We supply crop-care machines to a large farm-equipment manufacturer, which reopens our contract every year. It now wants a folding agricultural quadcopter drone that spreads granules and sprays liquid on small and medium fields.

1. Volume is 20,000 a year. The maker casts light metals, moulds plastics and assembles circuit boards. It winds no motors, and its assembly staff do no hand fitting beyond turning a setting screw.
2. It carries 25 kg of granules in a 35-litre hopper. Take-off mass is 65 kg at most.
3. It uses our present battery pack: 52.2 V, 15.5 Ah, 6.6 kg, with a body of 224 × 102 × 245 mm, contacts under a rear lip and a sprung latch on each side. One pack must hold a fully loaded hover for 5 minutes and keep a fifth of its charge. It is changed without tools.
4. Folded, it fits in 1,200 × 900 × 900 mm. One person folds it without tools. No single slip of the hand may unlock an arm, and the pilot must be warned of an arm that is not locked.
5. It spreads up to 60 kg a minute over a 7 m swath from 3 m height. A jammed lump must not break the drive. The load left is reported in flight.
6. It sprays liquid into the rotors' air. Tank, pump and flow meter come as our existing kit, which takes the hopper's place; its feet can be changed to suit. The kit's hoses are 12 mm outside and 8 mm inside. The spray heads stay on the aircraft.
7. The hopper comes off without tools. Payloads connect through an M12 T-coded power socket to IEC 61076-2-111.
8. It senses obstacles ahead and behind, watches the ground, and sends the pilot a picture.
9. It works in fertiliser dust and drizzle, in air up to 40 °C.
10. Bearings and fasteners must be obtainable from more than one maker.

# The design

**Lifting 58 kg on one pack**

Aircraft and battery come to 33 kg, so take-off mass is 33 + 25 = 58 kg. Each rotor hovers at 58 × 9.81 / 4 = 142 N. With 1,270 mm rotors I estimate 1,700 rpm and 130 A from the pack, still to be tested. Four fifths of 15.5 Ah then last 15.5 × 0.8 / 130 × 60 = 5.7 minutes. A 1,000 mm rotor would shorten the arms, but hover power rises as the diameter falls: about 165 A, and 4.5 minutes. It loses.

A rotor takes about 9 N m at 1,800 rpm, so hover needs 9 × (1,700/1,800)² = 8.0 N m. The motor is rated at 9 N m and gives 16 for seconds. Thrust follows torque, so the peak is 142 × 16 / 8.0, about 284 N a rotor, or twice the loaded weight.

**Arms that pass over each other**

The arms are nearly 700 mm long. Folded straight down from a front hinge about 490 mm up, they would hit the ground. On level hinges, the front and rear arm of one side would meet in one plane. So the frame rises toward the nose: the front hinge pins lean back 17° and the rear ones 13°. The front arms swing back 119° and down, until their motors sit about 150 mm above the ground. The rear arms then swing forward 134° and up, to about 695 mm. Cranked roots bring the open arms close to level. The price is a slight lean of the rotors, 3° outward in front and 7° inward behind, and a fixed folding order: front first.

**Holding an arm open**

Full thrust bends the tube where it leaves its root with 284 N × 0.554 m = 157 N m. The tube is 42 mm carbon composite with a 1.5 mm wall and a section modulus of 1,866 mm³, so it sees 84 MPa. An aluminium tube of that section would weigh 289 g in front against 166 g.

Each hinge is a 10 mm hardened stainless pin in two flanged plastic bushes. An over-centre lever pulls the root onto a machined stop with about 700 N, 69 mm from the pin. That is 700 × 0.069 = 48 N m about the pin. In hover a rear arm is pushed toward its folded place with about 20 N m: 142 N × 0.082 m, because rotor and pin are not parallel, and 8 N m from the motor. At full thrust this doubles to 39 N m; a pull of 500 N, or 34.5 N m, would let the arm leave its stop for a moment. As the lever passes dead centre, I estimate that the pull rises to 950 N. The link's neck, 3 × 8 mm and 9.7 mm beside the line of pull, then sees 950 × 9.7 / 32 + 950 / 24 = 328 MPa, and the 4 mm pin through the link 475 × 7.4 / 6.3 = 558 MPa. Both are hardened and bear 1,000 MPa. The hand needs about 1.5 N m at the lever, or 21 N at 70 mm from its pivot. An eccentric catch sets the pull, so nobody files a stop. A sprung 4 mm pin locks the shut lever, so opening takes two actions, and a magnetic sensor watches each latch's hook.

**A frame round the hopper**

The hopper hangs through the middle of the aircraft, close to the centre of lift. One casting round it would be about 800 mm long. Instead, two die-cast end frames carry hinges and legs, and their tongues slide into two sawn 30 × 60 × 2 mm aluminium box beams. Plates close the frames' corners into boxes.

The hopper is blow-moulded polyethylene with a 2.5 mm wall. It narrows to 226 mm between the beams, leaving 5 mm a side for bulging, and holds about 38 litres to the brim by its cross-sections. It stands on three 50 kg load cells. A stud in front and two ball lock pins hold it down.

**Motors and their heat**

Each rotor is driven directly by a bought stator and magnet ring, at 59 rpm a volt; a gearbox would add noise and wear for a speed that this motor reaches alone. Two 6002 bearings carry a 15 mm shaft. The magnet ring is shrunk into a cast bell and cross-pinned, because warming relaxes the fit. The speed controller sits in a gasketed box under the motor. The floor of that box is a cast heat sink, whose long fins pass through the mount's cover into the rotor's air.

**Blades**

A blade weighs about 0.17 kg with its centre near 0.28 m. At 2,400 rpm it pulls with 0.17 × 0.28 × 251² = 3.0 kN. It turns on a steel sleeve between two aluminium plates. The bolt clamps the plates on that sleeve, so the blade can fold while the bolt stays tight.

**Metering and throwing granules**

A metering screw would need its own strong drive. A flat gate with two windows needs only a servo, and the load cells let its opening be corrected. The windows total about 3,970 mm².

Below them a 210 mm disc turns at 1,300 rpm, so its rim runs at 14 m/s. A granule falls 3 m in 0.78 s, which leaves room for air drag within a 3.5 m throw to each side. I estimate 0.71 N m for the disc at 60 kg a minute and 0.25 for the stirrer, against the motor's 1.25. A spring-loaded clutch lets a jammed stirrer slip at about 2.5 N m, before the acetal gears suffer. A stainless deck keeps granules out of those gears.

**Spray heads that stay aboard**

Fixed nozzles need pressure and change their drops with flow. A toothed 70 mm disc at 14,000 rpm makes drops by its own speed. One hangs under each rear motor, in the rotor's air, with a valve above it. The 12 × 8 mm hoses run inside the arms and end in couplings, free until the tank kit is fitted.

**Making 20,000 a year**

At this volume, dies pay for themselves in shape. Frames, roots, motor bases and bells are die-cast in A380 and machined only at fits. Mounts, spreader and blades are moulded in fibre-filled nylon, with draft and rounded inside corners. Plates, gate and deck are stamped, and gaskets die-cut. Crank and hand differ, so the four arm roots need four dies. Tubes, stators, magnet rings, battery, radars, cameras and radio are bought.

**Wires and sensors**

A power board beside the battery socket feeds each controller through 6 mm² leads inside the arms, with a slack loop at each hinge. Slit rubber bungs hold the loom. Three data buses separate motors, sensors and payload. The nose carries a radar, two stereo camera pairs and a tilting camera; the tail carries the second radar.

**Building and servicing**

Frames and beams are screwed together first, then load cells, cradles, legs and boards. Each motor and controller is built on the bench. Its loom is drawn through the pinned arm before the mount closes. Covers follow, then hopper, spreader and propellers, and last the battery, which slides down behind the hopper. A mount's cover comes off from below to reach its controller.

**Check against the brief**

- Volume and labour: met; the latch catch is the setting screw.
- 25 kg and 35 litres: met, with thrust for twice the loaded weight and 38 litres to the brim. Take-off mass: met, 58 kg.
- Hover: 5.7 minutes on paper, to be tested. Pack change without tools: met; fingers open its two latches.
- Folded size: met, about 1,020 × 780 × 800 mm. Folding by one person: no tool needed, but the push that snaps a 42 mm tube into its cradle's 36 mm mouth has to be tested. Locking: met as to the slip of a hand, since opening takes two actions. The hold is 48 N m against 39 at full thrust when newly set, but by my estimated pulls some 0.03 mm of wear uses up the difference. How soon the catch must be reset has to be found before release. Warning: missed, as the sensor sees the hook and not the lever or its pin. Each arm needs a second sensor that answers only when the pin stands in the shut lever, with a lead across the hinge. How it can tell has to be worked out: a lever about 12° open already lets the pin spring out past it, while the hook has hardly moved.
- 60 kg a minute and 7 m swath: to be tested. Jam protection: to be tested; the stirrer has its clutch, while disc and gate rely on their motors' limits. Load report: cells fitted, but not yet shown to read true. A hopper wall that bulges onto a beam would carry load past them, so the bulge of the full hopper must be worked out against its 5 mm gap; if it touches, the wall needs ribs.
- Spraying: hoses match; drops and the kit's fit to be tested.
- Hopper release: met. The lock pins need no tool, but the spreader's 296 mm guard cannot pass between beams 236 mm apart, so the spreader's three M4 neck screws must come out first. They have knurled heads for the fingers, where plain ones would need a key. The hopper then lifts out of the unplugged spreader, which sinks 25 mm to the ground and stays there until the aircraft is lifted off it. The screws carry the spreader crosswise, and each must turn out seven times before it lets go; their hold under vibration has to be tested. Payload socket: met, M12 T-coded to IEC 61076-2-111, for 12 A against the spreader's 4 A.
- Sensing and picture: equipment fitted, performance to be tested.
- Dust, drizzle and 40 °C: boxes sealed and frames drained; to be tested. The power board lies open under the tail cover and needs a gasketed lid or a coating, which the model doesn't have yet.
- Several sources: met for bearings and fasteners, not for motors and sensor modules, which the brief leaves free.

Weak spots that stay open: four rotors leave no spare if one fails. So that the aircraft falls on nobody, the pilot must mark a zone that reaches 30 m beyond the crop on every side, and keep it clear of people. Where the land beside the crop cannot be kept clear, the crop next to it stays untreated. Whether small fields allow this is a question for the buyer, whose answer isn't in yet. The software, still to be written, must hold the aircraft 30 m inside the zone's edge, below 5 m height and 8 m/s, and stop all rotors within 0.5 s of one failing. A fall from 5 m takes 1.0 s, so the aircraft flies on for 8 × 1.5 = 12 m. In the half second before the stop, tilted thrust can add about 5 m/s, or 6 m, and the blades reach 2 m out. That makes 20 m; the other 10 m are for climb, wind and errors of position. The cut-off has to be tested. The blade's neck is cored from below to about 120 mm² and carries 3,000 / 120 = 25 MPa of plain pull before bending, so it needs a fatigue test. The hinge loops flex at every fold, so they need a bending test.

The model that follows doesn't have the second latch sensor yet. I hold back its release for that, because the sensor keeps people from harm.

design.py (build123d, millimetres) builds the pieces and their assembly, and ends with product, the parts list, where each made piece names the folder of its shop programs. Part 1 of 5:

FILE: design.py
"""Folding agricultural quadcopter with a 35 l granule hopper, spreader and two atomizers. x is to its right, y forward."""
import functools
import math

from build123d import *


# Centre frame: it rises toward the nose, so that the folded arms stack
BEAM_LEVEL, BEAM_SLOPE = 434, 9
BEAM_W, BEAM_H, BEAM_WALL, BEAM_R, BEAM_LENGTH = 30, 60, 2, 2.5, 376
BEAM_IN = 118
BEAM_OUT = BEAM_IN + BEAM_W
FRAME_START = BEAM_LENGTH / 2 + 1
TONGUE_Y, TONGUE_LIFT, TONGUE_HALF, TONGUE_T, TONGUE_LEAD, TONGUE_FLOOR = 170, 3, 25, 7.5, 6, 160
TONGUE_ROWS, TONGUE_SCREW_Z = {"front": (84, 176), "rear": (97, 176)}, 15  # 150 N m at full thrust is 950 N on an M6 that grips with 1300
TONGUE_TIP = {end: rows[0] - 10 for end, rows in TONGUE_ROWS.items()}
DRAINS = {"front": [(24, 199), (101, 199)], "rear": [(44, -374), (176, -262)]}  # at the low edges of the frames' floors
FRAME_HALF, DECK, FRAME_WALL, BAY_BACK = 28, 3, 5, -268
FLOOR = DECK - FRAME_HALF
FRAME_TIP = {"front": [(104, 324, 8), (104, 388, 10), (72, 418, 10)], "rear": [(128, -322, 10), (60, -384, 10)]}
LUG_ROOT, LUG_POCKET, STOP_RELIEF = {"front": 49, "rear": 42}, {"front": (38.5, 9.5), "rear": (33.5, 4.5)}, 1.5
HINGE_WALL, SILL = 7, {"arm": -4, "beam": -9}  # the wall from tongue to hinge, and the floors of the cable ways
STOCK, FRAME_CUTTER, FRAME_CUT = 0.6, 16, {"front": -28.5, "rear": -35.5}  # left on cast faces that are machined, the mill that takes it, and its lowest level
PLATE_T, PLATE_INNER = 3, {"front": [(106, 284), (106, 222), (80, 204)], "rear": [(164, -279), (98, -284), (98, -266), (113, -266)]}
PLATE_SCREWS = {"front": [(153, 221), (116, 196), (87, 196), (125, 289)], "rear": [(196, -231), (152, -210), (124, -214), (107, -275), (176, -277)]}
MEMBER_Y, MEMBER_T, MEMBER_PORT, CRUSH_D, CRUSH_WALL = -129, 11, 15, 8, 1
SUPPORT_W, SUPPORT_TOP, SUPPORT_DEPTH, SUPPORT_WALL = 44, 66, 14, 2.5
LEDGE = 52  # the hopper's seat above the beams' centre line
CELL_LENGTH, CELL_SIDE, CELL_PITCH, CELL_REACH, CELL_Z, CELL_FOOT, FRONT_CELL_Y = 80, 13, 15, 59, 40, 1.5, 196
CELL_LEAD, GROMMET_D, BUTTON_Z, BUTTON_R = (130, -170), 8, 6, 5

# Arms
TUBE_D, TUBE_WALL = 42, 1.5
TILT = {"front": 8, "rear": 4}  # of each end frame against the beams
STOP = {"front": (143, 278), "rear": (195, -267)}
HEADING = {"front": 34.5, "rear": -40}
CRANK = {"front": -13, "rear": 15}
ROLL = {"front": -14, "rear": -8.5}  # leaves the front rotors leaning 3 degrees outward and the rear ones 7 inward
REACH = {"front": 682, "rear": 648}
FOLD = {"front": 119, "rear": 134}
PIN_X, PIN_Y, PIN_D, PIN_THREAD, PIN_PLAY = 12, 36, 10, 13, 0.04
PIN_SHOULDER, PIN_WASHER = 0.1, 1.6  # the shank ends past the lower ear, so that the nut cannot bend the fork
BARREL_R, BUSH_D, BUSH_LENGTH, BUSH_FLANGE = 10.3, 12, 15, 1
EAR_R, EAR_FOOT, EAR_IN, EAR_OUT = 11, 25.3, FRAME_HALF + BUSH_FLANGE + 0.15, 37
ROOT_W, ROOT_H, ROOT_BOX, ROOT_NECK, ROOT_LENGTH = 50, 78, 24, 50, 128
ROOT_D, ROOT_TAPER, ROOT_BORE, TUBE_START, ROOT_RIVET, HOSE_NOTCH = 53, 1.5, 37, 66, 114, 34
CRADLE_AT = {"front": 310, "rear": 360}
CRADLE_W, CRADLE_FOOT, CRADLE_SCREW, RIVET_NUT_D = 24, 4, 18, 7
CRADLE_WALL, CRADLE_LIP = 7, 3

# Over-centre latch, in the arm's hinge plane
LATCH_Z = {"front": -8, "rear": 10}
CATCH, LEVER_PIVOT, LINK_PIVOT, GUIDE = (-8, -33), (62, -33.5), (76, -32.3), (12, -42)
CATCH_D, CATCH_THROW, CATCH_Z, CATCH_TAIL = 9, 0.7, (-3, 2.2, 4.2), 10
LATCH_PIN_D, LINK_T, RAIL_OUT, GUIDE_SLANT = 4, 3, 6.2, 37
LEVER_WEB, LEVER_END, LEVER_SIDE, LEVER_HALF, LEVER_OPEN = 94, 140, (-27.5, -40), 10, 90
SENSOR, SENSOR_D = (-21, -33), 8
SAFETY, SAFETY_PIN, SAFETY_TRAVEL, SAFETY_THREAD, SAFETY_GAP, SAFETY_LUG = (96.5, -33), 4, 4, 7, 0.5, 7.5  # a sprung pin that locks the shut lever

# Motor mount, about the point where tube and rotor axis meet
MOUNT_PLAN = [(71, 71, 67), (-30, 71, 60), (-76, 40, 20), (-112, 40, 15)]
MOUNT_TOP, MOUNT_BEVEL, MOUNT_BOTTOM, MOUNT_WALL, WELL_FLOOR = 30, 13, -28, 2.5, 3
TUBE_END, SADDLE_X, CROSS_BOLT_X, CROSS_BOLT_Z, INSERT_D, INSERT_H, CLAMP_GAP = -55, -59, -85, -24, 6, 8, 0.4
TUBE_SLEEVE_D, SLEEVE_WALL = 7, 0.9
MOUNT_SCREWS = [(x, s * y) for x, y in ((-95, 30), (-69, 30), (48, 28)) for s in (1, -1)]
HUMP_X, HUMP_W, HUMP_TOP, HUMP_DRAFT, HUMP_GROOVE = (-113, -62.5), 56, 56, 1, (-92, -88)
LAMP_Z, LAMP_W, LAMP_H, LAMP_DEPTH, LAMP_SCREW = 40, 48, 28, 16, 16
BOARD_T = 1.6
ESC_X, ESC_W, ESC_R, ESC_Z, INLET_X, INLET_HOLE, PHASE_HOLE = (-36, 37), 96, 10, 0, -19, 4.4, 5
ESC_SCREWS = [(x, y) for x in (-29, 29) for y in (-40, 40)]
SINK_BACK, SINK_T, SINK_LAND, FIN_H, PAD_T, PAD_GAP = 5, 2.5, (-3, 26, -21, 21), 7, 1, 0.8
FIN_PITCH, FIN_COUNT, DEEP_FIN_Y, DEEP_FIN_H = 7, 4, (25, 50), 28  # four banks of fins reach the open air through the cover
SKIRT, SEAL_T, SEAL_GAP = (1, 2.9), 1.5, 1  # the controller's box wall, out from its board; foam gaskets, free and fitted
LEAD_SEAL_X, LEAD_SEAL_W = (-42, -37), 56
LEAD_HOLES = {"loom": (0, 14, 11), "lamp": (13, 21, 2.5), "valve": (21, 14, 3.3), "atomizer": (-20, 16, 4)}  # y, z, diameter
MOTOR_BOSS, MOTOR_SLEEVE = (14, 7), (9, 5.4)  # diameter and height; diameter and bore

# Motor, stator 100 x 28
STATOR_D, STATOR_H, STATOR_Z, STATOR_BORE, STATOR_SEAT = 100, 28, 39, 40, 39.96
BELL_D, BELL_TOP, BELL_RIM, BELL_BOSS, BELL_ROOF, BELL_PRESS = 121, 75, 47, 86, 72.2, 0.02
RING_D, RING_Z, RING_SHRINK, RING_PIN, RING_PIN_Z = 115, (35, 67), 0.09, (3, 6), 55  # the bell is shrunk on and pinned; 70 K of warming take 0.08 of the fit
BASE_D, BASE_PCD, PHASE_X, PHASE_Z, PHASE_PITCH = 96, 52, 32, BOARD_T + 25, 14  # air enters between base and magnet ring
SHAFT_D, SHAFT_HEAD, BEARING_D, BEARING_W, BEARING_Z = 15, (19, 3.5), 32, 9, (30, 57)  # 6002 bearings
BEARING_SEAT = BEARING_D + 0.02  # H7: the outer rings slide home as the shaft's screw is tightened, and retaining compound then fixes them
SHAFT_END = MOUNT_TOP + 0.3  # the shaft ends short, so that its screw clamps the inner rings

# Rotor
ROTOR_D, BLADE_PIVOT, BLADE_BOLT, BLADE_EYE = 1270, 38, 8, 16
CLAMP_T, CLAMP_PCD, BLADE_T = 4, 34, 8.5
FRICTION_D, FRICTION_T, FRICTION_SEAT = 25, 1.6, 0.8
EYE_WEB, BLADE_SLEEVE, BLADE_STACK, BOLT_SHANK, BOLT_LENGTH, BOLT_HEAD, BOLT_KEY = 4.5, 13, BLADE_T + 2 * FRICTION_T, 18, 30, 4.4, (5, 2.6)
BLADE_Z = BELL_BOSS + CLAMP_T + FRICTION_T + BLADE_T / 2
# from the pivot: station, leading edge, chord, pitch angle, thickness, rise
BLADE_ROWS = [(6, 12, 24, 0, 7.5, 0), (22, 14, 29, 1, 7.4, 0), (42, 19, 42, 8, 6.8, 0.5), (68, 24, 62, 15, 6.2, 1.5), (102, 29, 80, 19, 5.6, 3), (150, 31, 86, 18, 5.2, 6), (220, 30, 81, 15, 4.8, 10), (300, 28, 73, 12.5, 4.4, 15),
              (380, 25, 64, 10.5, 4, 20), (460, 22, 56, 9, 3.5, 25), (520, 18, 49, 8, 3, 28), (555, 10, 41, 7.5, 2.7, 27), (580, -6, 28, 7, 2.4, 23), (ROTOR_D / 2 - BLADE_PIVOT - 1, -24, 13, 7, 2, 18)]
CHORD_KNOTS = [0, 0.06, 0.17, 0.35, 0.58, 0.81, 1]
ROTOR_ANGLE = [-83, -136, 138, -34]
BLADE_SWING = (-124, 132)
STOW_SPLAY = 6  # of folded blades from their arm

# Atomizer
STALK_D, STALK_WALL, STALK_Z, STALK_SOCKET, STALK_GRIP = 18, 1.5, (-29, -160), 24, (46, 22)
HEAD_D, HEAD_Z, HEAD_WALL = 52, (-168, -216), 2.4
SPINNER_D, SPINNER_H, SPINNER_SHAFT = 32, 34, 5
GUSSETS = [(20, 60, 8), (90, 56, 26), (160, 60, 8)]  # bearing, reach and height of the ribs through the stalk's socket
FEED_X, HOSE_D, HOSE_BORE = 30, 12, 8
DROP_HOSE_Z = (HEAD_Z[0] + HEAD_WALL, MOUNT_BOTTOM - 0.5)
SPRAY_DISC_D, SPRAY_DISC_Z = 70, -230
VALVE_SCREWS, VALVE_COIL, VALVE_TOP, VALVE_INLET, HOSE_LANE = [(48, 9), (48, -9)], 53, 12, 10, (15, -19)
HOSE_TAIL = (247, -137, 232)

# Landing gear
LEG_D, LEG_WALL, LEG_BEND, LEG_BOSS, LEG_RAKE = 25, 2, 50, 16, 15
LEG_SOCKET = {"front": (133, 263), "rear": (141, -264)}
SOCKET_Z, KNEE_Z, LEG_BOLT_Z = (-30, -68), -96, -50
SKID_X, FOOT_D, FOOT_BORE, FOOT_LENGTH = 190, 31, 24.5, 36
FOOT_Z = FOOT_D / 2
SKID = [(188, -372, FOOT_Z), (SKID_X, -236, FOOT_Z), (SKID_X, -95, 110), (SKID_X, 175, 110), (SKID_X, 345, FOOT_Z), (198, 482, FOOT_Z)]
CROSS_D, CROSS_WALL, CROSS_DOWN = 22, 1.5, 41
TEE_HALF, TEE_STEM, TEE_WALL, TEE_FLANGE, TEE_GAP, TEE_SCREW = 24, 44, 3, 4.5, 0.4, (18.5, 22)

# Hopper: (x, y, corner radius) of the right half
HOPPER_WALL, HOPPER_R, TRIM_BURR = 2.5, 15, 0.1
HOPPER_PLAN = [(0, 193, 900), (112, 190, 30), (170, 128, 30), (170, -88, 30), (128, -133, 30), (0, -136, 900)]
WAIST_PLAN = [(0, 168, 900), (92, 166, 16), (113, 143, 16), (113, -89, 16), (92, -112, 16), (0, -114, 900)]  # 5 clear of the frame, which its bulging walls must not touch
MOUTH_PLAN = [(0, 170, 900), (90, 168, 26), (126, 130, 26), (126, -92, 26), (93, -127, 26), (0, -129, 900)]
OUTLET_Y, OUTLET_D, OUTLET_Z, NECK_SCREW_Z = 25, 152, 130, 144
NECK_ANGLES, NUT_SINK = (81, 201, 321), 0.6  # the rivet nuts lie flush in the wall
SHOE_LENGTH, SHOE_W, SHOE_H, SHOE_T, SHOE_RIVET, SHOE_OUT = 44, 18, 19, 2.5, (-9.5, 15), {"side": 7, "front": 10.5}  # angles under the ledge, which stand on the load cells
LOCK_D, LOCK_GRIP, LOCK_DROP, HOOK, OVERLOAD_GAP = 6, 16, 11, 3.5, 0.5  # two pins and a stud hold the shoes to the cells' free ends
FUNNEL_Z, MOUTH_Z, LEDGE_X = (190, 262), 724, 150
BACK_BAND = [(-126, 84, 478, 700), (-139.5, 40, 520, 650)]  # y, half width, bottom and top of a raised band, at its root and its crest
FLANK_GROOVE = [(173, -20), (167, 8, 20), (167, 34, 20), (173, 62)]
SHOULDER = [(632, 0), (640, 0.05), (648, 0.21), (659, 0.5), (670, 0.79), (678, 0.95), (686, 1)]  # height, share of the way to the mouth
RIM_Z, RIM_TOP, RIM_LIP, RIM_OUT, RIM_SCREW, GASKET_T = 703, 727, 732, 3.8, (20, 712), 3
LID_Z, LID_TOP, LID_WALL, LID_PIN = 729, 735, 2.5, 3
LID_PANEL, PANEL_DEPTH = [(28, -104), (86, -104), (108, -82), (108, 118), (84, 144), (28, 144)], 2
PIN_PRESS, DOWEL_PRESS, METAL_PRESS, SPINDLE_PRESS = 0.03, 0.02, 0.005, 0.005  # interference of knurled pins in nylon, of dowels in reamed metal, of the motor shaft and of the spindle
LID_HINGE, LID_KNUCKLE, CATCH_HINGE, CATCH_W, CATCH_WINDOW = (181, 731), 55, (-140.5, 708), 84, (18, 34, 708, 718)
CATCH_WALL, CATCH_SPRING = 2.4, 0.8  # the fitted height of the wave washers that keep the catch where it is put, 1.3 when free
LID_OPEN, CATCH_OPEN = 209, 38  # the open lid lies on the nose cover

# Spreader, about the outlet's axis
SPREADER_TURN, DRIVE_SIDE, SERVO_SIDE, POD_REACH, POD_R, THROAT_R = -72, 15, 147, 102, 35, 80
CASE_Z, HOUSING_Z, POD_TOP, POD_CAP, THROAT_TOP, SPREADER_WALL = 54.5, 81.5, 138, 5, 152, 2.5
RIB_Z, RIB_SHIFT, POD_LUGS, LUG_D = (96, 111, 126), 6, [(89, -32), (89, 32)], 8.5
GATE_Z, GATE_T, GATE_R, GATE_ARC, GATE_PIVOT = 79.7, 1.5, (42, 69), 76, 22
GATE_DECK_Z, GATE_DECK_T, GATE_DECK_R, GEAR_ROOM = 78.6, 1, 73, 51  # the sheet between gate and gears, and half the angle of their room
CASE_DRAINS = [(56, DRIVE_SIDE + 150), (56, DRIVE_SIDE + 210), (130, SERVO_SIDE)]  # radius, angle; outside the gears' room
DRIVE_FACE, CLUTCH_D, CLUTCH_HUB, CLUTCH_WEB, CLUTCH_SPRING, CLUTCH_WASHER = 8, 28, 12, 2.2, 1.6, 1.5
MODULE, BACKLASH, PINION_TEETH, IDLER_TEETH, STIRRER_TEETH, GATE_TEETH = 1.5, 0.25, 26, (42, 20), 48, (102, 34)
SPINDLE_D, SPINDLE_FLAT, SPINDLE_SPAN, SPINDLE_Z, HUB_H, IDLER_PIN_Z = 8, 3, 16, (50, 86), 6, 48.5  # 688 bearings
IDLER_H = 19.3  # a washer on its hub keeps its face from the deck
DRIVE_H, DRIVE_POSTS, DRIVE_POST_H, GLAND_X, PAYLOAD_CABLE = 26, [(0, -16), (0, 16)], 3, 10, 6
DISC_D, DISC_Z, DISC_VANES, STIRRER_R = 210, 25, 6, 60
GUARD_D, GUARD_T, GUARD_DROP, GUARD_FLAT, GUARD_BORE, DIMPLES, DIMPLE_R = 296, 0.6, 6, 104, 146, 18, 130
GUARD_EDGE = 0.2  # the rim is buffed round

# Covers. A facet is a point on it, the bearing of its normal, and the normal's elevation
COVER_WALL, COVER_R = 2.2, 6
TAIL_RIM, NOSE_RIM, NOSE_FLOOR = 392, 520, 466
TAIL_FACETS = [((160, 0, 392), 0, 5), ((160, -322, 392), -45, 10), ((0, -425, 392), -90, 10), ((0, -420, 418), -90, 40), ((54, -421, 418), -45, 38),
               ((155, 0, 447), 0, 50), ((0, -276, 487), -90, 71), ((56, -276, 487), -55, 67), ((0, 0, 485), 0, 90)]
TAIL_TRAY_FACETS = [((160, 0, 392), 0, -5), ((160, -322, 392), -45, -12), ((0, -425, 392), -90, -19), ((0, -395, 311), 90, -77)]
NOSE_FACETS = [((134, 200, 520), 4.5, 6), ((104, 500, 520), 28, 8), ((0, 596, 520), 90, 12), ((125, 300, 548), 4.5, 48), ((0, 335, 606), 90, 74), ((60, 460, 568), 35, 62), ((0, 0, 602), 0, 90)]
NOSE_TRAY_FACETS = [((134, 200, 520), 4.5, -6), ((104, 500, 520), 28, -15), ((0, 596, 520), 90, -15), ((0, 0, NOSE_FLOOR), 0, -90)]
TAIL_FRONT, TAIL_TRAY_FRONT, NOSE_BACK, NOSE_TRAY_BACK = -158, -272, 200, 312
CHANNEL_W, CHANNEL_DEPTH, TAIL_NOTCH, RADAR_NOTCH = 94, 9, -316, 330
WELL_MOUTH = (6.5, 353)  # width and level of the land at which the tail tray's screw wells leave its sloping walls
RIM_RELIEF = (10, 0.7)  # width and depth of the pocket in the tail tray's rim that takes the cover's gate mark
TAIL_STEP = [(-428, 391), (-411, 364, 12), (-390, 290), (-440, 290)]  # y and z of the step under the tail's brow
TURRET, TURRET_D, TURRET_TOP, MAST_Z = (90, 352), 31, 588, 501
COVER_SCREWS = {"rear": [(118, -345), (58, -403)], "front": [(90, 440), (60, 535)]}
TRAY_SCREWS = {"rear": [(104, -304), (53, -372)], "front": [(92, 328), (91, 392)]}
TRAY_RIBS, TRAY_RIB_H = (-12, 8), 9  # behind and ahead of the nose tray's screws

# Battery and electrics
BATTERY_W, BATTERY_Y, BATTERY_Z = 224, (-250, -148), (243, 488)
BATTERY_LIP, BATTERY_SEAT, LEAF_Z, BARB, BARB_Y, BARB_PLAY = -274, 452, 350, 2.5, -212, 0.4
GUIDE_X, GUIDE_W, GUIDE_DEPTH, SOCKET_EAR, DOCK_Y, DOCK_FOOT = 78, 14, 5, 34, -284, 4
POWER_BOARD, FLIGHT_BOARD, BOARD_Z = [(56, -290), (56, -366)], [(66, 222), (66, 345)], -19
BOARD_SCREWS = {"rear": [(22, -296), (51, -346)], "front": [(40, 256), (40, 312)]}
TIES = {"rear": [(108, -292, 35), (118, -309, 45)], "front": [(120, 215, 130), (0, 388, 90)]}  # x, y and heading of the harness
TIE_H, BUNG_T, BUNG_TURN, BUNG_HOLES = 7, 10, 60, {"harness": (7.5, 10), "hose": (-8.5, 12)}
SLIT = 0.5  # a knife cut in rubber, which the seat squeezes shut
SHIELD_H, BATTERY_PAD, BATTERY_LEAD, TERMINAL_Y, TERMINAL_Z = 9, (9, -306), 8.5, -324, 420
BATTERY_VOLTS, MOTOR_AMPS, PHASE_AMPS, SPREADER_AMPS = 52.2, 38, 56, 4  # a rotor takes its rated 9 N m at 1800 rpm; for seconds, 88 A from the pack and 99 A in the phases
RADAR_W, RADAR_Y, RADAR_Z = 80, (-388, -350), 262
RADAR_SCREW, RADAR_LEAD, PAYLOAD_SOCKET, PLUG_WELL = (28, -372), (0, -372), (79, -346), 52
AERIAL, AERIAL_Z, AERIAL_RAKE, AERIAL_LENGTH, AERIAL_STUD = (98, 304), 468, 14, 145, 14
CAMERA_Y, CAMERA_Z, VISION_Y, VISION_H, VISION_LEAD, STEREO_X = 456, 410, 562, 24, 34, 28  # both hang under the nose, clear of the radar's beam
AVIONICS, LINK_UNIT, LINK_H, INERTIAL, INERTIAL_SIDE, INERTIAL_H = (52, 236, 332), (32, 262, 306), 14, (48, 382), 30, 16
UNIT_SCREWS = {"radar": (26, 512), "vision": (12, VISION_Y), "camera": (16, CAMERA_Y)}

# Cut lengths of each harness's runs
WIRE_LENGTHS = {"front arm": [190, 560, 29, 26, 36, 120, 35, 520, 120, 120], "rear arm": [245, 525, 29, 26, 36, 105, 48], "front motor": [25], "rear motor": [25], "front lamp": [95, 21], "rear lamp": [95, 21],
                "front latch sensor": [65], "rear latch sensor": [150], "rear valve": [175, 40], "rear atomizer": [260, 40], "load cell": [560], "front load cell": [90], "satellite lead": [39], "aerial lead": [75],
                "link": [30], "inertial": [55], "nose radar": [125, 65], "nose vision": [235, 60, 90], "nose camera": [130, 65, 90], "battery": [57], "battery data": [60], "rear radar": [56],
                "payload socket": [90], "spreader": [340, 20, 42], "disc motor": [65], "gate servo": [285]}

# Radii in the inside corners of mouldings: half a wall, and less at ribs and in seats
COVE, RIB_COVE = 1.2, 0.5

CUT, KEEP = Mode.SUBTRACT, Mode.INTERSECT
SIDES = (1, -1)
ENDS = ("front", "rear")
ARMS = [("front", 1), ("front", -1), ("rear", -1), ("rear", 1)]
FORE = {"front": 1, "rear": -1}
FLIP = Rot(180, 0, 0)


# Places

def spot(place, *point):
    return (place * Pos(*point)).position


def way(place, *direction):
    return spot(place, *direction) - place.position


def aim(point, direction):
    """A place whose z points along direction."""
    return Plane(origin=point, z_dir=direction).location


def polar(radius, angle):
    return radius * math.cos(math.radians(angle)), radius * math.sin(math.radians(angle))


def hand(end, side):
    """1 where the arm folds anticlockwise."""
    return -FORE[end] * side


def stop_face(end, side):
    """An arm's stop face on its end frame: x along the arm, z along the hinge."""
    return Pos(side * STOP[end][0], STOP[end][1]) * Rot(0, 0, 90 + side * (HEADING[end] - 90))


def corner(end, x, y, side=1):
    """A point by the stop face, y toward the hinge, in the end frame's plan."""
    return tuple(spot(stop_face(end, side), x, y * hand(end, side)))[:2]


def tube_seat(end, side):
    return Rot(0, -CRANK[end], 0) * Rot(side * ROLL[end], 0, 0)


BEAM = Pos(0, 0, BEAM_LEVEL) * Rot(BEAM_SLOPE, 0, 0)
FRAME = {e: BEAM * Pos(0, FORE[e] * TONGUE_Y, TONGUE_LIFT) * Rot(TILT[e], 0, 0) * Pos(0, -FORE[e] * TONGUE_Y) for e in ENDS}
ROOT = [FRAME[e] * stop_face(e, s) for e, s in ARMS]
HINGE = [at * Pos(PIN_X, PIN_Y * hand(*arm)) for at, arm in zip(ROOT, ARMS)]
LATCH = [at * Pos(0, 0, LATCH_Z[arm[0]]) * Rot(90 - 90 * hand(*arm), 0, 0) for at, arm in zip(ROOT, ARMS)]
TUBE = [at * tube_seat(*arm) for at, arm in zip(ROOT, ARMS)]
HEAD = [at * Pos(REACH[e], 0) for at, (e, s) in zip(TUBE, ARMS)]
ROTOR = [at * Rot(0, 0, angle) for at, angle in zip(HEAD, ROTOR_ANGLE)]
BLADE = [at * Rot(0, 0, a) * Pos(BLADE_PIVOT, 0, BLADE_Z) for at in ROTOR for a in (0, 180)]
SIDE_CELLS = [BEAM * Pos(s * (BEAM_OUT - CELL_SIDE / 2), MEMBER_Y + CELL_REACH, CELL_Z) for s in SIDES]
FRONT_CELL = FRAME["front"] * Pos(0, FRONT_CELL_Y, FRAME_HALF + CELL_FOOT + CELL_SIDE / 2) * Rot(0, 0, 90)
SHOES = [Pos(spot(cell, 0, 0, BUTTON_Z)) * Rot(0, 0, turn) * Pos(SHOE_OUT[kind], 0, BUTTON_R) for cell, turn, kind in zip(SIDE_CELLS + [FRONT_CELL], (0, 180, 90), ("side", "side", "front"))]
LOCK = aim((SHOE_T, 0, -LOCK_DROP), (1, 0, 0))
SPREADER = Pos(0, OUTLET_Y) * Rot(0, 0, SPREADER_TURN)


# Features

def both(half):
    """A whole outline from its right half."""
    return half + [(-p[0], *p[1:]) for p in half[::-1] if p[0]]


def outline(points, r=0, inset=0):
    """A face through corners (x, y) or (x, y, radius), moved in by inset."""
    spots = [Vector(*p[:2]) for p in points]
    sense = math.copysign(1, sum(a.cross(b).Z for a, b in zip(spots, spots[1:] + spots[:1])))
    runs = []
    for k, here in enumerate(spots):
        come, go = (here - spots[k - 1]).normalized(), (spots[(k + 1) % len(spots)] - here).normalized()
        turn = math.atan2(come.cross(go).Z, come.dot(go))
        left = Vector(0, 0, 1).cross(come + go).normalized()
        here = here + left * (sense * inset / math.cos(turn / 2))
        radius = points[k][2] if len(points[k]) > 2 else r
        radius = radius and max(radius - inset * sense * math.copysign(1, turn), 0.5)
        lead, bulge = radius * math.tan(abs(turn) / 2), math.copysign(radius, turn) * (1 / math.cos(turn / 2) - 1)
        runs.append((here - come * lead, here + left * bulge, here + go * lead) if radius else (here,))
    edges = []
    for run, after in zip(runs, runs[1:] + runs[:1]):
        edges += [Edge.make_three_point_arc(*run)] if len(run) > 1 else []
        edges.append(Edge.make_line(run[-1], after[0]))
    return Face(Wire(edges))


def oblong(x0, x1, y0, y1, r=0):
    return outline([(x0, y0), (x1, y0), (x1, y1), (x0, y1)], r)


def disc(d, at=(0, 0)):
    return Pos(*at) * Face(Wire.make_circle(d / 2))


def slot(a, b, width):
    with BuildSketch() as sketch:
        SlotCenterPoint(((a[0] + b[0]) / 2, (a[1] + b[1]) / 2), b, width)
    return sketch.face()


def pad(face, z0, z1, draft=0, mode=Mode.ADD, on=Plane.XY):
    """Extrudes a face from z0 to z1; a positive draft narrows it on the way."""
    solid = Solid.extrude(Pos(0, 0, z0) * face, (0, 0, z1 - z0))
    if draft:
        walls = [f for f in solid.faces() if abs(f.normal_at().Z) < 0.5]
        solid = solid.draft(walls, Plane((0, 0, z0), z_dir=(0, 0, z1 - z0)), draft)
    add(on * solid, mode=mode)


def block(x0, x1, y0, y1, z0, z1, r=0, draft=0, mode=Mode.ADD, on=Plane.XY):
    pad(oblong(x0, x1, y0, y1, r), z0, z1, draft, mode, on)


def posts(spots, d, z0, z1, draft=0, mode=Mode.ADD, on=Plane.XY):
    """Round bosses, d across at z0."""
    far, base = d / 2 - abs(z1 - z0) * math.tan(math.radians(draft)), Plane((0, 0, z0), z_dir=(0, 0, z1 - z0))
    one = Solid.make_cone(d / 2, far, abs(z1 - z0), base) if draft else Solid.make_cylinder(d / 2, abs(z1 - z0), base)
    add([on * (Pos(*at) * one) for at in spots], mode=mode)


def bores(spots, d, z0, z1, draft=0, on=Plane.XY):
    posts(spots, d, z0, z1, draft, CUT, on)


def turned(profile, mode=Mode.ADD, at=(Location(),)):
    """Revolves (radius, z) corners about z."""
    solid = Solid.revolve(Plane.XZ * outline(profile), 360, Axis.Z)
    add([place * solid for place in at], mode=mode)


def blend(sections, mode=Mode.ADD, ruled=True):
    add(Solid.make_loft([s.outer_wire() for s in sections], ruled), mode=mode)


def seams(builder):
    """The edges in which the last feature meets the body, in the order of their places."""
    return ShapeList(sorted(builder.edges(Select.NEW), key=lambda edge: [round(size, 2) for size in edge.center()]))


def cove(builder, z, r=COVE):
    """Rounds the inside corners in which walls meet a floor or roof at level z."""
    faces, feet = builder.faces(), []
    for floor in faces.filter_by(Plane.XY).filter_by_position(Axis.Z, z - 0.01, z + 0.01):
        walls, rim = faces.filter_by(lambda face: (face.center().Z - z) * floor.normal_at().Z > 0.01), set(floor.edges())
        feet += [edge for wall in walls for edge in wall.edges() if edge in rim and abs(wall.normal_at(edge @ 0.5).Z) < 0.9]
    fillet(feet, r)


def pocket(face, floor, mouth, draft, r=COVE, on=Plane.XY):
    """Cuts a pocket that widens from its floor, whose corner is rounded."""
    with BuildPart() as room:
        pad(face, floor, mouth, -draft)
        fillet(room.edges().filter_by_position(Axis.Z, floor - 0.01, floor + 0.01), r)
    add(on * room.part, mode=CUT)


def partition(face, top, floor):
    """A drafted wall that stands on a floor with a rounded foot."""
    with BuildPart() as wall:
        pad(face, top, floor, -0.7)
        posts([tuple(face.center())[:2]], 2 * face.bounding_box().diagonal, floor - 1, floor)
        cove(wall, floor, RIB_COVE)
        split(bisect_by=Plane.XY.offset(floor))
    add(wall.part)


CENTRE = [(0, 0)]
PITCH = {3: 0.5, 4: 0.7, 5: 0.8, 6: 1, 8: 1.25}


def drilled(holes):
    """Holes (places, d, depth, depth of thread or 0), each down the -z of its place."""
    for places, d, depth, thread in holes:
        core = (d - PITCH[d] if thread else d) / 2
        mouth = [(d / 2, 1), (d / 2, -thread), (core, -thread)] if thread else [(core, 1)]
        turned([(0, 1), *mouth, (core, -depth), (0, -depth - 0.6 * core)], CUT, places)


def with_holes(blank, holes):
    with BuildPart() as part:
        add(blank)
        drilled(holes)
    return part.part


def ring(count, radius, start=0):
    return [polar(radius, start + 360 * k / count) for k in range(count)]


def pairs(spots):
    return [(s * x, y) for x, y in spots for s in SIDES]


def faceted(facets, inset):
    """The convex body inside these facets and their mirror images, with rounded creases."""
    with BuildPart() as body:
        block(-300, 300, -700, 700, 200, 800)
        for (x, y, z), bearing, rise in facets:
            out, up = polar(1, rise)
            for side in SIDES[:1 + bool(x)]:
                nx, ny = polar(out, bearing)
                split(bisect_by=Plane((side * x, y, z), z_dir=(side * nx, ny, up)).offset(-COVER_R), keep=Keep.BOTTOM)
        offset(amount=COVER_R - inset, kind=Kind.ARC)
    return body.part


def round_like(face, d, centre=Vector()):
    """A circle in as many arcs as the face has edges, to loft to."""
    rim = lambda p: centre + (p - centre).normalized() * (d / 2)
    return Face(Wire([Edge.make_three_point_arc(*(rim(e @ t) for t in (0, 0.5, 1))) for e in face.outer_wire().order_edges()]))


def hopper_body(wall):
    """The hopper's outside, or with its wall the room inside."""
    step, past = 0.41 * wall, bool(wall)
    shoulder = lambda share: [tuple(Vector(a) * (1 - share) + Vector(b) * share) for a, b in zip(HOPPER_PLAN, MOUTH_PLAN)]
    waist = outline(both(WAIST_PLAN), inset=wall)
    outlet = round_like(waist, OUTLET_D - 2 * wall, Vector(0, OUTLET_Y))
    (_, y0, z0), (_, y1, z1) = [spot(cell, 0, 0, BUTTON_Z) + Vector(0, 0, BUTTON_R + SHOE_T) for cell in (SIDE_CELLS[0], FRONT_CELL)]
    ledge = [(y0 - 112, z0 - 14), (y0 - 27, z0, 60), (y0 + 29, z0, 60), (y1 - 30, z1, 60), (y1 + 50, z1), (y1 + 50, MOUTH_Z), (y0 - 112, MOUTH_Z)]  # level over the load cells
    with BuildPart() as body:
        pad(outline(both(HOPPER_PLAN), inset=wall), 400, SHOULDER[0][0] - step)
        pad(outline(ledge, inset=wall), -200, 200, mode=KEEP, on=Plane.YZ)
        for side in SIDES:
            split(bisect_by=Plane(BEAM * aim((side * LEDGE_X, 0, LEDGE), (-side, 0, 1))).offset(wall))
        fillet([edge for edge in body.edges() if edge.bounding_box().max.Z < 600], 6 - wall)
        blend([Pos(0, 0, z - step) * outline(both(shoulder(share)), inset=wall) for z, share in SHOULDER], ruled=False)
        pad(outline(both(MOUTH_PLAN), inset=wall), SHOULDER[-1][0] - step, MOUTH_Z - TRIM_BURR + past)
        pad(waist, FUNNEL_Z[1] + step, 600)
        fillet(body.edges(Select.NEW), 2 + wall)
        blend([Pos(0, 0, FUNNEL_Z[1] + step) * waist, Pos(0, 0, FUNNEL_Z[0] + step) * outlet])
        pad(outlet, FUNNEL_Z[0] + step, OUTLET_Z - past)
        for z, convex in zip(FUNNEL_Z, (-1, 1)):
            fillet(body.edges().filter_by_position(Axis.Z, z + step - 0.01, z + step + 0.01), HOPPER_R - convex * wall)
        blend([Plane.XZ.offset(-y - wall) * oblong(-half, half, low, high, 15) for y, half, low, high in BACK_BAND])
        for side in SIDES:
            pad(outline([(side * (x - wall), *rest) for x, *rest in FLANK_GROOVE]), BEAM_LEVEL, MOUTH_Z, mode=CUT)
    return body.part


def leg_seat(end, side):
    """A leg's cross bolt in its end frame; all four legs go in the same way."""
    return Pos(side * LEG_SOCKET[end][0], LEG_SOCKET[end][1], LEG_BOLT_Z) * Rot(LEG_RAKE - BEAM_SLOPE - TILT[end], 0, 0)


def hoop_corners(side):
    ends = {e: [spot(FRAME[e] * leg_seat(e, side), 0, 0, z - LEG_BOLT_Z) for z in (SOCKET_Z[0], KNEE_Z)] for e in ENDS}
    return ends["rear"] + [Vector(side * x, y, z) for x, y, z in SKID] + ends["front"][::-1]


def foot_place(corners):
    """The middle of the straight between two bends."""
    a, b, c, d = corners
    along = (c - b).normalized()
    leads = [LEG_BEND * math.tan(math.radians(run.get_angle(along)) / 2) for run in (b - a, d - c)]
    return aim((b + c + along * (leads[0] - leads[1])) / 2, along)


def blade_section(row, spin):
    """Corners of a cambered section: its back and its face, each from leading to trailing edge."""
    x, lead, chord, pitch, thick, rise = row
    place = Pos(x, 0, rise) * Rot(spin * pitch, 0, 0)
    camber = 0.045 * chord * min(pitch / 8, 1)
    shape = [(0, 0), (0.03, 0.42), (0.12, 0.8), (0.3, 1), (0.55, 0.85), (0.8, 0.45), (1, 0)]
    return [[spot(place, 0, spin * (lead - chord * u), camber * (4 * u * (1 - u) - 0.8) + face * (0.6 + (thick / 2 - 0.6) * t)) for u, t in shape] for face in SIDES]


def aerofoil(row, spin):
    back, face = blade_section(row, spin)
    curve = lambda points: Edge.make_spline(points, parameters=CHORD_KNOTS)
    return Face(Wire([curve(back), Edge.make_line(back[-1], face[-1]), curve(face), Edge.make_line(face[0], back[0])]))


def mount_plan(inset=0):
    return outline(MOUNT_PLAN + [(x, -y, r) for x, y, r in MOUNT_PLAN[::-1]], inset=inset)


# Centre frame

def frame_plan(end, lug=True):
    """With its hinge lugs the outside; without, the line that the pocket follows."""
    thicker = 0 if lug else HINGE_WALL - FRAME_WALL
    fore, side = FORE[end], BEAM_OUT - BEAM_WALL + 2 * STOCK - thicker
    start = [] if end == "front" else [(BEAM_IN, BAY_BACK, 4), (BEAM_IN, -FRAME_START)]
    inner = PIN_Y - BARREL_R + 0.4
    hinge = [(PIN_X, PIN_Y + BARREL_R - 0.4), (PIN_X, inner), (-STOP_RELIEF, inner)] if lug else [(-STOP_RELIEF, LUG_ROOT[end] - thicker)]
    return both(start + [(side, fore * FRAME_START), (side, fore * (FRAME_START + 12), 6)] + [corner(end, *p) for p in hinge + [(-STOP_RELIEF, -42)]] + FRAME_TIP[end])


def stop_plane(end, side):
    """Sketch plane by a stop face, with the sign that turns y toward the hinge."""
    return stop_face(end, side), hand(end, side)


def frame_passes(end):
    """Centre lines of the cutter along the tongues and stop pads."""
    x, fore = BEAM_OUT - BEAM_WALL + FRAME_CUTTER / 2, FORE[end]
    return [run for s in SIDES for run in (((s * x, fore * (TONGUE_TIP[end] - 8)), (s * x, fore * FRAME_START)), (corner(end, FRAME_CUTTER / 2, -34, s), corner(end, FRAME_CUTTER / 2, -10, s)))]


def upright(end, x, y, z):
    """A level place of the product, in an end frame's own coordinates."""
    return FRAME[end].inverse() * Pos(x, y, z)


TRAY_Z = upright("rear", *TAIL_TRAY_FACETS[-1][0]).position.Z + COVER_WALL
TRAY_SEATS = {"rear": [Pos(*p, TRAY_Z) * FLIP for p in pairs(TRAY_SCREWS["rear"])], "front": [upright("front", *p, NOSE_FLOOR + COVER_WALL) * FLIP for p in pairs(TRAY_SCREWS["front"])]}
MAST_SEATS = [upright("front", *p, MAST_Z) for p in pairs([TURRET])]
AERIAL_SEATS = [upright("front", *p, AERIAL_Z) * Rot(180 - AERIAL_RAKE, 0, 0) for p in pairs([AERIAL])]
FRONT_CELL_SCREWS = [(CELL_REACH + s * CELL_PITCH / 2, FRONT_CELL_Y) for s in SIDES]
DOCK_SCREWS = pairs([(GUIDE_X, DOCK_Y), (SOCKET_EAR, DOCK_Y)])
INERTIAL_SCREWS = [(INERTIAL[0] + s * 10, INERTIAL[1]) for s in SIDES]


def on_top(spots, z=FRAME_HALF):
    return [Pos(*p, z) for p in spots]


def deck_screws(end):
    return pairs(BOARD_SCREWS[end]) + [tie[:2] for tie in both(TIES[end])]


def beam_screws(end, sides=SIDES):
    return [aim((s * BEAM_OUT, FORE[end] * y, up * TONGUE_SCREW_Z), (s, 0, 0)) for s in sides for y in TONGUE_ROWS[end] for up in SIDES]


def member_screws(side):
    return [aim((side * BEAM_OUT, MEMBER_Y, s * MEMBER_PORT), (side, 0, 0)) for s in SIDES]


def leg_bolt(end, side):
    return leg_seat(end, side) * Rot(0, side * 90, 0)


def frame_holes(end):
    """What the drill jig makes."""
    on_tongue = lambda places: [FRAME[end].inverse() * BEAM * at * Pos(0, 0, -BEAM_WALL) for at in places]
    catches = on_top(pairs([corner(end, *CATCH)]), LATCH_Z[end] + CATCH_Z[0])
    sockets = [leg_seat(end, s) * FLIP * Pos(0, 0, LEG_BOLT_Z - SOCKET_Z[1]) for s in SIDES]
    holes = [(sockets, LEG_D + 0.2, SOCKET_Z[0] - SOCKET_Z[1], 0), (on_tongue(beam_screws(end)), 6, 12.5, 10.5), (on_top(pairs(PLATE_SCREWS[end])) + catches, 5, 13, 11), (TRAY_SEATS[end], 4, 11, 9),
             ([leg_bolt(end, s) * Pos(0, 0, LEG_BOSS) for s in SIDES], 5.5, 2 * LEG_BOSS + 1, 0), (on_top(deck_screws(end), BOARD_Z), 3, 7.2, 6.2)]
    if end == "front":
        return holes + [(on_top(FRONT_CELL_SCREWS), 5, 14, 12), (MAST_SEATS + AERIAL_SEATS, 5, 17, 15), (on_tongue(cradle_screws("rear")), 5, 12, 10.5)]
    return holes + [(on_top(DOCK_SCREWS), 4, 12, 10), (on_tongue(member_screws(1) + member_screws(-1)), CRUSH_D + 0.5, 10, 0)]


def cable_way(a, b, sill):
    """A round-bottomed notch in a frame's wall, from a to b."""
    a, b = sorted((a, b))
    return outline([(a, sill, 6), (b, sill, 6), (b + 1, FRAME_HALF + 1), (a - 1, FRAME_HALF + 1)])


def tongue_stock(end, side, z):
    """A tongue's drafted flanks, from the parting to z; its tip has a lead-in."""
    wall, tip, root = BEAM_OUT - BEAM_WALL, TONGUE_TIP[end], FRAME_START + 4
    plan = [(wall - TONGUE_T - 1, tip), (wall - 1, tip), (wall + 2 * STOCK, tip + TONGUE_LEAD), (wall + 2 * STOCK, root), (wall - TONGUE_T - 1, root)]
    with BuildPart() as stock:
        pad(outline([(side * x, FORE[end] * y) for x, y in plan]), -FRAME_HALF, z, 1)
    return stock.part


def tongue(end, side):
    """It lies along the beam, aslant to its frame."""
    level = Plane(FRAME[end].inverse() * BEAM)
    with BuildPart() as part:
        add(tongue_stock(end, side, FORE[end] * BEAM_H))
        split(bisect_by=level.offset(-TONGUE_HALF))
        if end == "rear":
            add(tongue_stock(end, side, BEAM_H))
        split(bisect_by=level.offset(TONGUE_HALF), keep=Keep.BOTTOM)
    return part.part

@functools.cache
def frame_casting(end):
    fore, top, sill = FORE[end], FRAME_HALF, LATCH_Z[end] + CATCH_Z[0]
    wall = BEAM_OUT - BEAM_WALL
    with BuildPart() as frame:
        pad(outline(frame_plan(end)), -top, top, 1)
        posts(pairs([corner(end, PIN_X, PIN_Y)]), 2 * BARREL_R, -top, top, 1)
        pad(outline([(*p, 7)[:3] for p in frame_plan(end, False)], inset=FRAME_WALL), FLOOR, top + 1, -1.3, CUT)
        for s in SIDES:
            at, h = stop_plane(end, s)
            near = lambda x0, x1, y0, y1, r=0: oblong(x0, x1, h * y0, h * y1, r)
            add(tongue(end, s))
            block(s * (BEAM_IN + BEAM_WALL + 1), s * (wall - 2), fore * TONGUE_FLOOR, fore * (FRAME_START + 2), -top, FLOOR, draft=1)
            pad(cable_way(s * (BEAM_IN + 6), s * (wall - TONGUE_T - 1.2), SILL["beam"]), -fore * (FRAME_START - 2), -fore * (FRAME_START + 14), mode=CUT, on=Plane.XZ)
            pad(slot((-2.5, h * LUG_POCKET[end][0]), (-14, h * (LUG_ROOT[end] - 13)), LUG_POCKET[end][1]), FLOOR + 1, top + 1, -1.3, CUT, at)
            pad(near(-5, 2 * STOCK, -25.5, -16.5), -top, top, 1, on=at)  # stop pad
            pad(cable_way(-13 * h, 18 * h, SILL["arm"]), -14, 3, mode=CUT, on=at * Plane.YZ.location)
            posts([(CATCH[0], h * CATCH[1])], 12, sill, FLOOR - 1, -1, on=at)
            pad(near(-11, -4.5, CATCH[1], -20), sill - 0.5, FLOOR - 1, -1, on=at)  # ties the catch to the stop
            posts([(SENSOR[0], h * SENSOR[1])], 13, sill - 9, FLOOR - 1, -1.5, on=at)
            pad(near(SENSOR[0], CATCH[0], CATCH[1] - 6, CATCH[1] + 4), sill - 9.5, FLOOR - 1, -1.5, on=at)
            pad(near(-32, 3, -49, -27), sill, top + 1, -1.5, CUT, at)  # window for the latch
            bores([(SENSOR[0], h * SENSOR[1])], SENSOR_D + 0.1, sill - 13, sill, -3, at)
            bores([(CATCH[0], h * CATCH[1])], 3.9, sill, sill - 13, 2, at)
            if end == "rear":
                bores([(x, h * y) for x, y in (CATCH, SENSOR)], 6.5, -top - 1, sill - 18, 3, at)
        for s in SIDES:
            bores(pairs([corner(end, PIN_X, PIN_Y)]), BUSH_D - 2.4, 0, s * (top + 1), -1.6)
        posts(pairs([LEG_SOCKET[end]]), 2 * LEG_BOSS - 0.9, SOCKET_Z[1], 1 - top, -1)
        bores(pairs([LEG_SOCKET[end]]), LEG_D - 1.6, SOCKET_Z[1], SOCKET_Z[0] - 1, 1.5)
        posts(pairs([LEG_SOCKET[end]]), 20, FLOOR - 1, FLOOR + 5, 45)  # covers the drill's point
        bores(pairs([LEG_SOCKET[end]]), 21, SOCKET_Z[0] - 1, FLOOR - 1, 58)
        posts(pairs(PLATE_SCREWS[end]), 9, top, FLOOR - 1, -1.3)
        posts(deck_screws(end), 7, BOARD_Z, FLOOR - 1, -3)
        bores(pairs(DRAINS[end]), 6, -top, FLOOR + 0.1, -3)
        if end == "front":
            posts(FRONT_CELL_SCREWS, 9, top, FLOOR - 1, -1.3)
            bores(INERTIAL_SCREWS, 3.4, -top, FLOOR + 0.1, -3)
            block(-14, 14, FRAME_TIP[end][-1][1] - 8, FRAME_TIP[end][-1][1] + 2, FLOOR + 4, top + 1, draft=-1.5, mode=CUT)  # cable way into the nose
            for seat, root in [(at, 1 - top) for at in TRAY_SEATS[end] + AERIAL_SEATS] + [(at, FLOOR - 1) for at in MAST_SEATS]:
                add(slanted_boss(seat, root))
            for seat in TRAY_SEATS[end]:
                x, y, z = spot(seat, 0, 0, -4)
                bores([(x, y)], 5.5, FLOOR, z + 10, 2.5)
        else:
            for x, y in DOCK_SCREWS:
                pad(slot((x, BAY_BACK - 7), (x, y), 8), top, FLOOR - 1, -1.3)
            posts(pairs(TRAY_SCREWS[end]), 9, TRAY_Z, 1 - top, -2)
            bores(pairs([RADAR_SCREW]), 4.5, -top, FLOOR + 0.1, -3)
            bores([RADAR_LEAD], 8, -top, FLOOR + 0.1, -3)
            bores([PAYLOAD_SOCKET], 12.2, -top, FLOOR + 0.1, -3)
        tall = FRONT_CELL_SCREWS if end == "front" else [(x, BAY_BACK - 8) for x, _ in DOCK_SCREWS]
        bores(tall + pairs(PLATE_SCREWS[end]), 7, -top, 2, 1.7)
    return frame.part


def slanted_boss(seat, root):
    """A boss along the pull whose end is square to a slanted screw."""
    x, y, z = spot(seat, 0, 0, -4)
    with BuildPart() as boss:
        pad(slot((x, y - 2), (x, y + 2), 9), root, z + math.copysign(8, z - root), 1.5)
        split(bisect_by=Plane(seat), keep=Keep.BOTTOM)
    return boss.part


def end_frame(end):
    with BuildPart() as frame:
        add(frame_casting(end))
        for a, b in frame_passes(end):
            pad(slot(a, b, FRAME_CUTTER), FRAME_CUT[end], BEAM_H, mode=CUT)
        bores(pairs([corner(end, PIN_X, PIN_Y)]), BUSH_D, -FRAME_HALF - 1, FRAME_HALF + 1)
        drilled(frame_holes(end))
    return frame.part


def make_front_frame():
    return end_frame("front")


def make_rear_frame():
    return end_frame("rear")


def corner_plate(end):
    """Closes a frame's corner into a box, which carries the arm's moment."""
    fore, inner = FORE[end], PLATE_INNER[end]
    edge = [(inner[-1][0], fore * (FRAME_START + 1)), (BEAM_OUT - 1, fore * (FRAME_START + 1)), (BEAM_OUT - 1, fore * (FRAME_START + 12)), corner(end, -2.5, LUG_ROOT[end] - 1), corner(end, -2.5, -27), *inner]
    with BuildPart() as plate:
        pad(outline(edge, 3), 0, PLATE_T)
        bores(PLATE_SCREWS[end], 5.3, 0, PLATE_T)
    return plate.part


def make_front_corner_plate():
    return corner_plate("front")


def make_rear_corner_plate():
    return corner_plate("rear")


def cradle_place(end, side):
    """A cradle's foot on the beam (x outward, z along the folded arm), and the middle of its jaw."""
    k = ARMS.index((end, 1))
    folded = BEAM.inverse() * HINGE[k] * Rot(0, 0, hand(end, 1) * FOLD[end]) * HINGE[k].inverse() * TUBE[k]
    jaw, along = spot(folded, CRADLE_AT[end], 0, 0), way(folded, 1, 0, 0)
    up = Vector(0, -along.Z / along.Y, 1).normalized()
    foot, out = jaw - up * (jaw.Z / up.Z), Vector(side, 0, 0)
    return Plane((side * BEAM_OUT, foot.Y, 0), out, out.cross(up)).location, (jaw.X - BEAM_OUT, jaw.Z / up.Z)


def cradle_screws(end, sides=SIDES):
    """The front arms' cradles go on rivet nuts, the rear arms' into the front frame's tongues."""
    return [cradle_place(end, side)[0] * aim((0, 0, s * CRADLE_SCREW), (1, 0, 0)) for side in sides for s in SIDES]


def beam_holes(side):
    outer, member = [at for e in ENDS for at in beam_screws(e, [side])], member_screws(side)
    return [(outer, 6.2, 3, 0), (cradle_screws("front", [side]), RIVET_NUT_D, 3, 0), (cradle_screws("rear", [side]), 5.5, 3, 0),
            ([Pos(side * CELL_LEAD[0], CELL_LEAD[1], BEAM_H / 2)], GROMMET_D, 3, 0), (member, 5.5, BEAM_W + 1, 0), (member, CRUSH_D + 0.2, 3, 0)]


def side_beam(side):
    section = [(side * x, z) for x, z in ((BEAM_IN, -BEAM_H / 2), (BEAM_OUT, -BEAM_H / 2), (BEAM_OUT, BEAM_H / 2), (BEAM_IN, BEAM_H / 2))]
    with BuildPart() as beam:
        pad(outline(section, BEAM_R), -BEAM_LENGTH, BEAM_LENGTH, on=Plane.XZ)
        pad(outline(section, BEAM_R, BEAM_WALL), -BEAM_LENGTH, BEAM_LENGTH, mode=CUT, on=Plane.XZ)
        for end, fore in FORE.items():
            split(bisect_by=Plane(Pos(0, fore * BEAM_LENGTH / 2) * Rot(TILT[end] + 90 * fore, 0, 0)))
        drilled(beam_holes(side))
    return beam.part


def make_right_beam():
    return side_beam(1)


def make_left_beam():
    return side_beam(-1)


MEMBER_HOLES = [([aim((s * BEAM_IN, 0, z * MEMBER_PORT), (s, 0, 0)) for s in SIDES for z in SIDES], 5, 16, 13)]


def member_section():
    flange, web = MEMBER_T / 2, 2
    rising = [(web, MEMBER_PORT - 8), (flange, MEMBER_PORT - 4), (flange, MEMBER_PORT + flange)]
    return outline(both([(x, -y) for x, y in rising[::-1]] + rising), 1.5)


def make_middle_member():
    with BuildPart() as member:
        pad(member_section(), -BEAM_IN, BEAM_IN, on=Plane.YZ)
        drilled(MEMBER_HOLES)
    return member.part


def make_crush_sleeve():
    return sleeve(CRUSH_D, CRUSH_D - 2 * CRUSH_WALL, BEAM_WALL - BEAM_W, 0)


SUPPORT_SCREWS = [(0, s * MEMBER_PORT) for s in SIDES] + pairs([(CELL_PITCH / 2, CELL_Z)])


def make_weighing_support():
    plan = both([(SUPPORT_W / 2, 2 - BEAM_H / 2), (SUPPORT_W / 2, SUPPORT_TOP)])
    with BuildPart() as support:
        pad(outline(plan, 7), 0, SUPPORT_DEPTH, 3)
        fillet(support.edges().group_by(Axis.Z)[-1], 2)
        pad(outline(plan, 7, SUPPORT_WALL), 0, SUPPORT_DEPTH - SUPPORT_WALL, 3, CUT)
        posts(SUPPORT_SCREWS, 11, 0, SUPPORT_DEPTH - 1, -3)
        bores(SUPPORT_SCREWS, 5.4, SUPPORT_DEPTH, 0, -2.5)
    return support.part


CRADLE_HOLES = [([aim((CRADLE_FOOT, 0, s * CRADLE_SCREW), (1, 0, 0)) for s in SIDES], 5.5, CRADLE_FOOT + 1, 0),
                ([aim((0, 0, s * CRADLE_SCREW), (-1, 0, 0)) for s in SIDES], 8.2, 0.6, 0)]


def cradle_moulding(end):
    (x, y), jaw = cradle_place(end, 1)[1], TUBE_D / 2
    up = math.copysign(1, y)
    strut = [(1, -18 * up), (x - 2, y - (jaw + 2) * up), (x - jaw - 2, y), (1, 18 * up)]
    with BuildPart() as part:
        for s in SIDES:
            block(0, CRADLE_FOOT, -20, 20, 0, s * (CRADLE_SCREW + 7))
            pad(outline(strut), 0, s * CRADLE_W / 2, 1)
            pad(outline(strut, 5.5, 4), s * 1.5, s * CRADLE_W, -1, CUT)
            posts([(x, y)], TUBE_D + 2 * CRADLE_WALL, 0, s * CRADLE_W / 2, 1)
            posts([(x - 3, y)], TUBE_D + 2 * CRADLE_WALL + 10, 0, s * 2.5, 1)  # spine of the jaw
            bores([(x, y)], TUBE_D + 0.3, 0, s * CRADLE_W, -7)
            pad(outline([(x + u, y + v) for v, u in both([(jaw - CRADLE_LIP, 0), (jaw - CRADLE_LIP, 13), (jaw + 9, 33)])]), 0, s * CRADLE_W, -1, CUT)  # mouth, narrower than the tube
    return part.part


def make_front_arm_cradle():
    return with_holes(cradle_moulding("front"), CRADLE_HOLES)


def make_rear_arm_cradle():
    return with_holes(cradle_moulding("rear"), CRADLE_HOLES)


def guide_moulding():
    """Drawn across x in the rear frame's coordinates; its rail and seat are plumb and level."""
    level = lambda y, z: tuple(upright("rear", 0, y, z).position)[1:]
    rail = BATTERY_Y[0] + GUIDE_DEPTH - 0.3
    body = [level(rail, BATTERY_SEAT), level(BATTERY_LIP + 2, BATTERY_SEAT), (DOCK_Y + 6, FRAME_HALF), (BAY_BACK - 0.3, FRAME_HALF), (BAY_BACK - 0.3, FRAME_HALF - 16), level(rail, BATTERY_SEAT - 48)]
    with BuildPart() as guide:
        block(-GUIDE_W / 2, GUIDE_W / 2, DOCK_Y - 6, DOCK_Y + 9, FRAME_HALF, FRAME_HALF + DOCK_FOOT)
        for s in SIDES:
            pad(outline(body), 0, s * GUIDE_W / 2, 0.5, on=Plane.YZ)
            pad(outline(body, inset=3), s * 1.3, s * GUIDE_W, -1, CUT, Plane.YZ)
    return guide.part


GUIDE_HOLES = [([Pos(0, DOCK_Y, FRAME_HALF + DOCK_FOOT)], 4.5, DOCK_FOOT + 1, 0)]


def make_battery_guide():
    return with_holes(guide_moulding(), GUIDE_HOLES)


# Landing gear

def hoop_holes(side):
    return [([FRAME[e] * leg_bolt(e, side) * Pos(0, 0, LEG_D / 2) for e in ENDS], 5.5, LEG_D + 1, 0)]


def hoop(side):
    with BuildPart() as tube:
        with BuildLine() as path:
            FilletPolyline(*hoop_corners(side), radius=LEG_BEND)
        with BuildSketch(Plane(path.wire() @ 0, z_dir=path.wire() % 0)):
            Circle(LEG_D / 2)
            Circle(LEG_D / 2 - LEG_WALL, mode=CUT)
        sweep()
        drilled(hoop_holes(side))
    return tube.part


def make_right_hoop():
    return hoop(1)


def make_left_hoop():
    return hoop(-1)


def sleeve(d, bore, z0, z1, holes=()):
    with BuildPart() as tube:
        posts(CENTRE, d, z0, z1)
        bores(CENTRE, bore, z0, z1)
        drilled(holes)
    return tube.part


CROSS_HALF = SKID_X - LEG_D / 2 - 0.5


def make_cross_tube():
    return sleeve(CROSS_D, CROSS_D - 2 * CROSS_WALL, -CROSS_HALF, CROSS_HALF)


def make_foot_sleeve():
    return sleeve(FOOT_D, FOOT_BORE, -FOOT_LENGTH / 2, FOOT_LENGTH / 2)


def make_tee_half():
    with BuildPart() as tee:
        posts(CENTRE, LEG_D + 2 * TEE_WALL, -TEE_HALF, TEE_HALF, on=Plane.YZ)
        posts(CENTRE, CROSS_D + 2 * TEE_WALL, 0, -TEE_STEM, on=Plane.XZ)
        pad(outline(both([(TEE_HALF, 0), (TEE_HALF, 27, 5), (CROSS_D / 2, TEE_STEM - 3)])), 0, TEE_FLANGE)
        split(bisect_by=Plane.XY.offset(TEE_GAP / 2))
        bores(CENTRE, LEG_D, -TEE_HALF, TEE_HALF, on=Plane.YZ)
        bores(CENTRE, CROSS_D, 0, -TEE_STEM, on=Plane.XZ)
        bores(pairs([TEE_SCREW]), 4.5, 0, TEE_FLANGE)
    return tee.part


# Arms and latches

def root_section(end, x, wall):
    half, high = ROOT_W / 2, ROOT_H / 2
    return Plane.YZ.offset(x).location * Pos(0, x * math.tan(math.radians(CRANK[end]))) * outline(both([(0, high), (half, high - 0.7, 7), (half, 0.7 - high, 7), (0, -high)]), inset=wall)


def root_round(end, s, d):
    return Rot(0, -CRANK[end], 0) * (Plane.YZ.offset(s) * round_like(Plane.YZ.to_local_coords(root_section(end, 0, 0)), d))


def lug(plan, z0, z1, draft):
    """A flat lug that thins away from the parting plane y = 0."""
    box = plan.bounding_box()
    near, far = sorted((box.min.Y, box.max.Y), key=abs)
    with BuildPart() as part:
        block(box.min.X - 2, box.max.X + 2, z0, z1, -near, -1.05 * far, draft=draft, on=Plane.XZ)
        pad(plan, z0 - 1, z1 + 1, mode=KEEP)
    return part.part


def root_hollow(end, side):
    with BuildPart() as hollow:
        blend([root_section(end, -1, 3.6), root_section(end, ROOT_BOX + 1, 4.4), root_round(end, ROOT_NECK - 3, ROOT_BORE)])
        if end == "rear":
            h = hand(end, side)
            block(-h * 18, -h * 3, -ROOT_H / 2 - 8, -12, -15, HOSE_NOTCH, draft=1, on=Rot(0, -CRANK[end], 0) * Plane.YZ.location)  # the hose leaves here
    return hollow.part


def root_bore(end):
    along = Rot(0, -CRANK[end], 0) * Plane.YZ.location
    with BuildPart() as bore:
        posts(CENTRE, ROOT_BORE + 0.6, ROOT_NECK - 3, TUBE_START + 1, -1.5, on=along)
        posts(CENTRE, TUBE_D - 3, TUBE_START + STOCK, ROOT_LENGTH + 50, -1.3, on=along)
    return bore.part
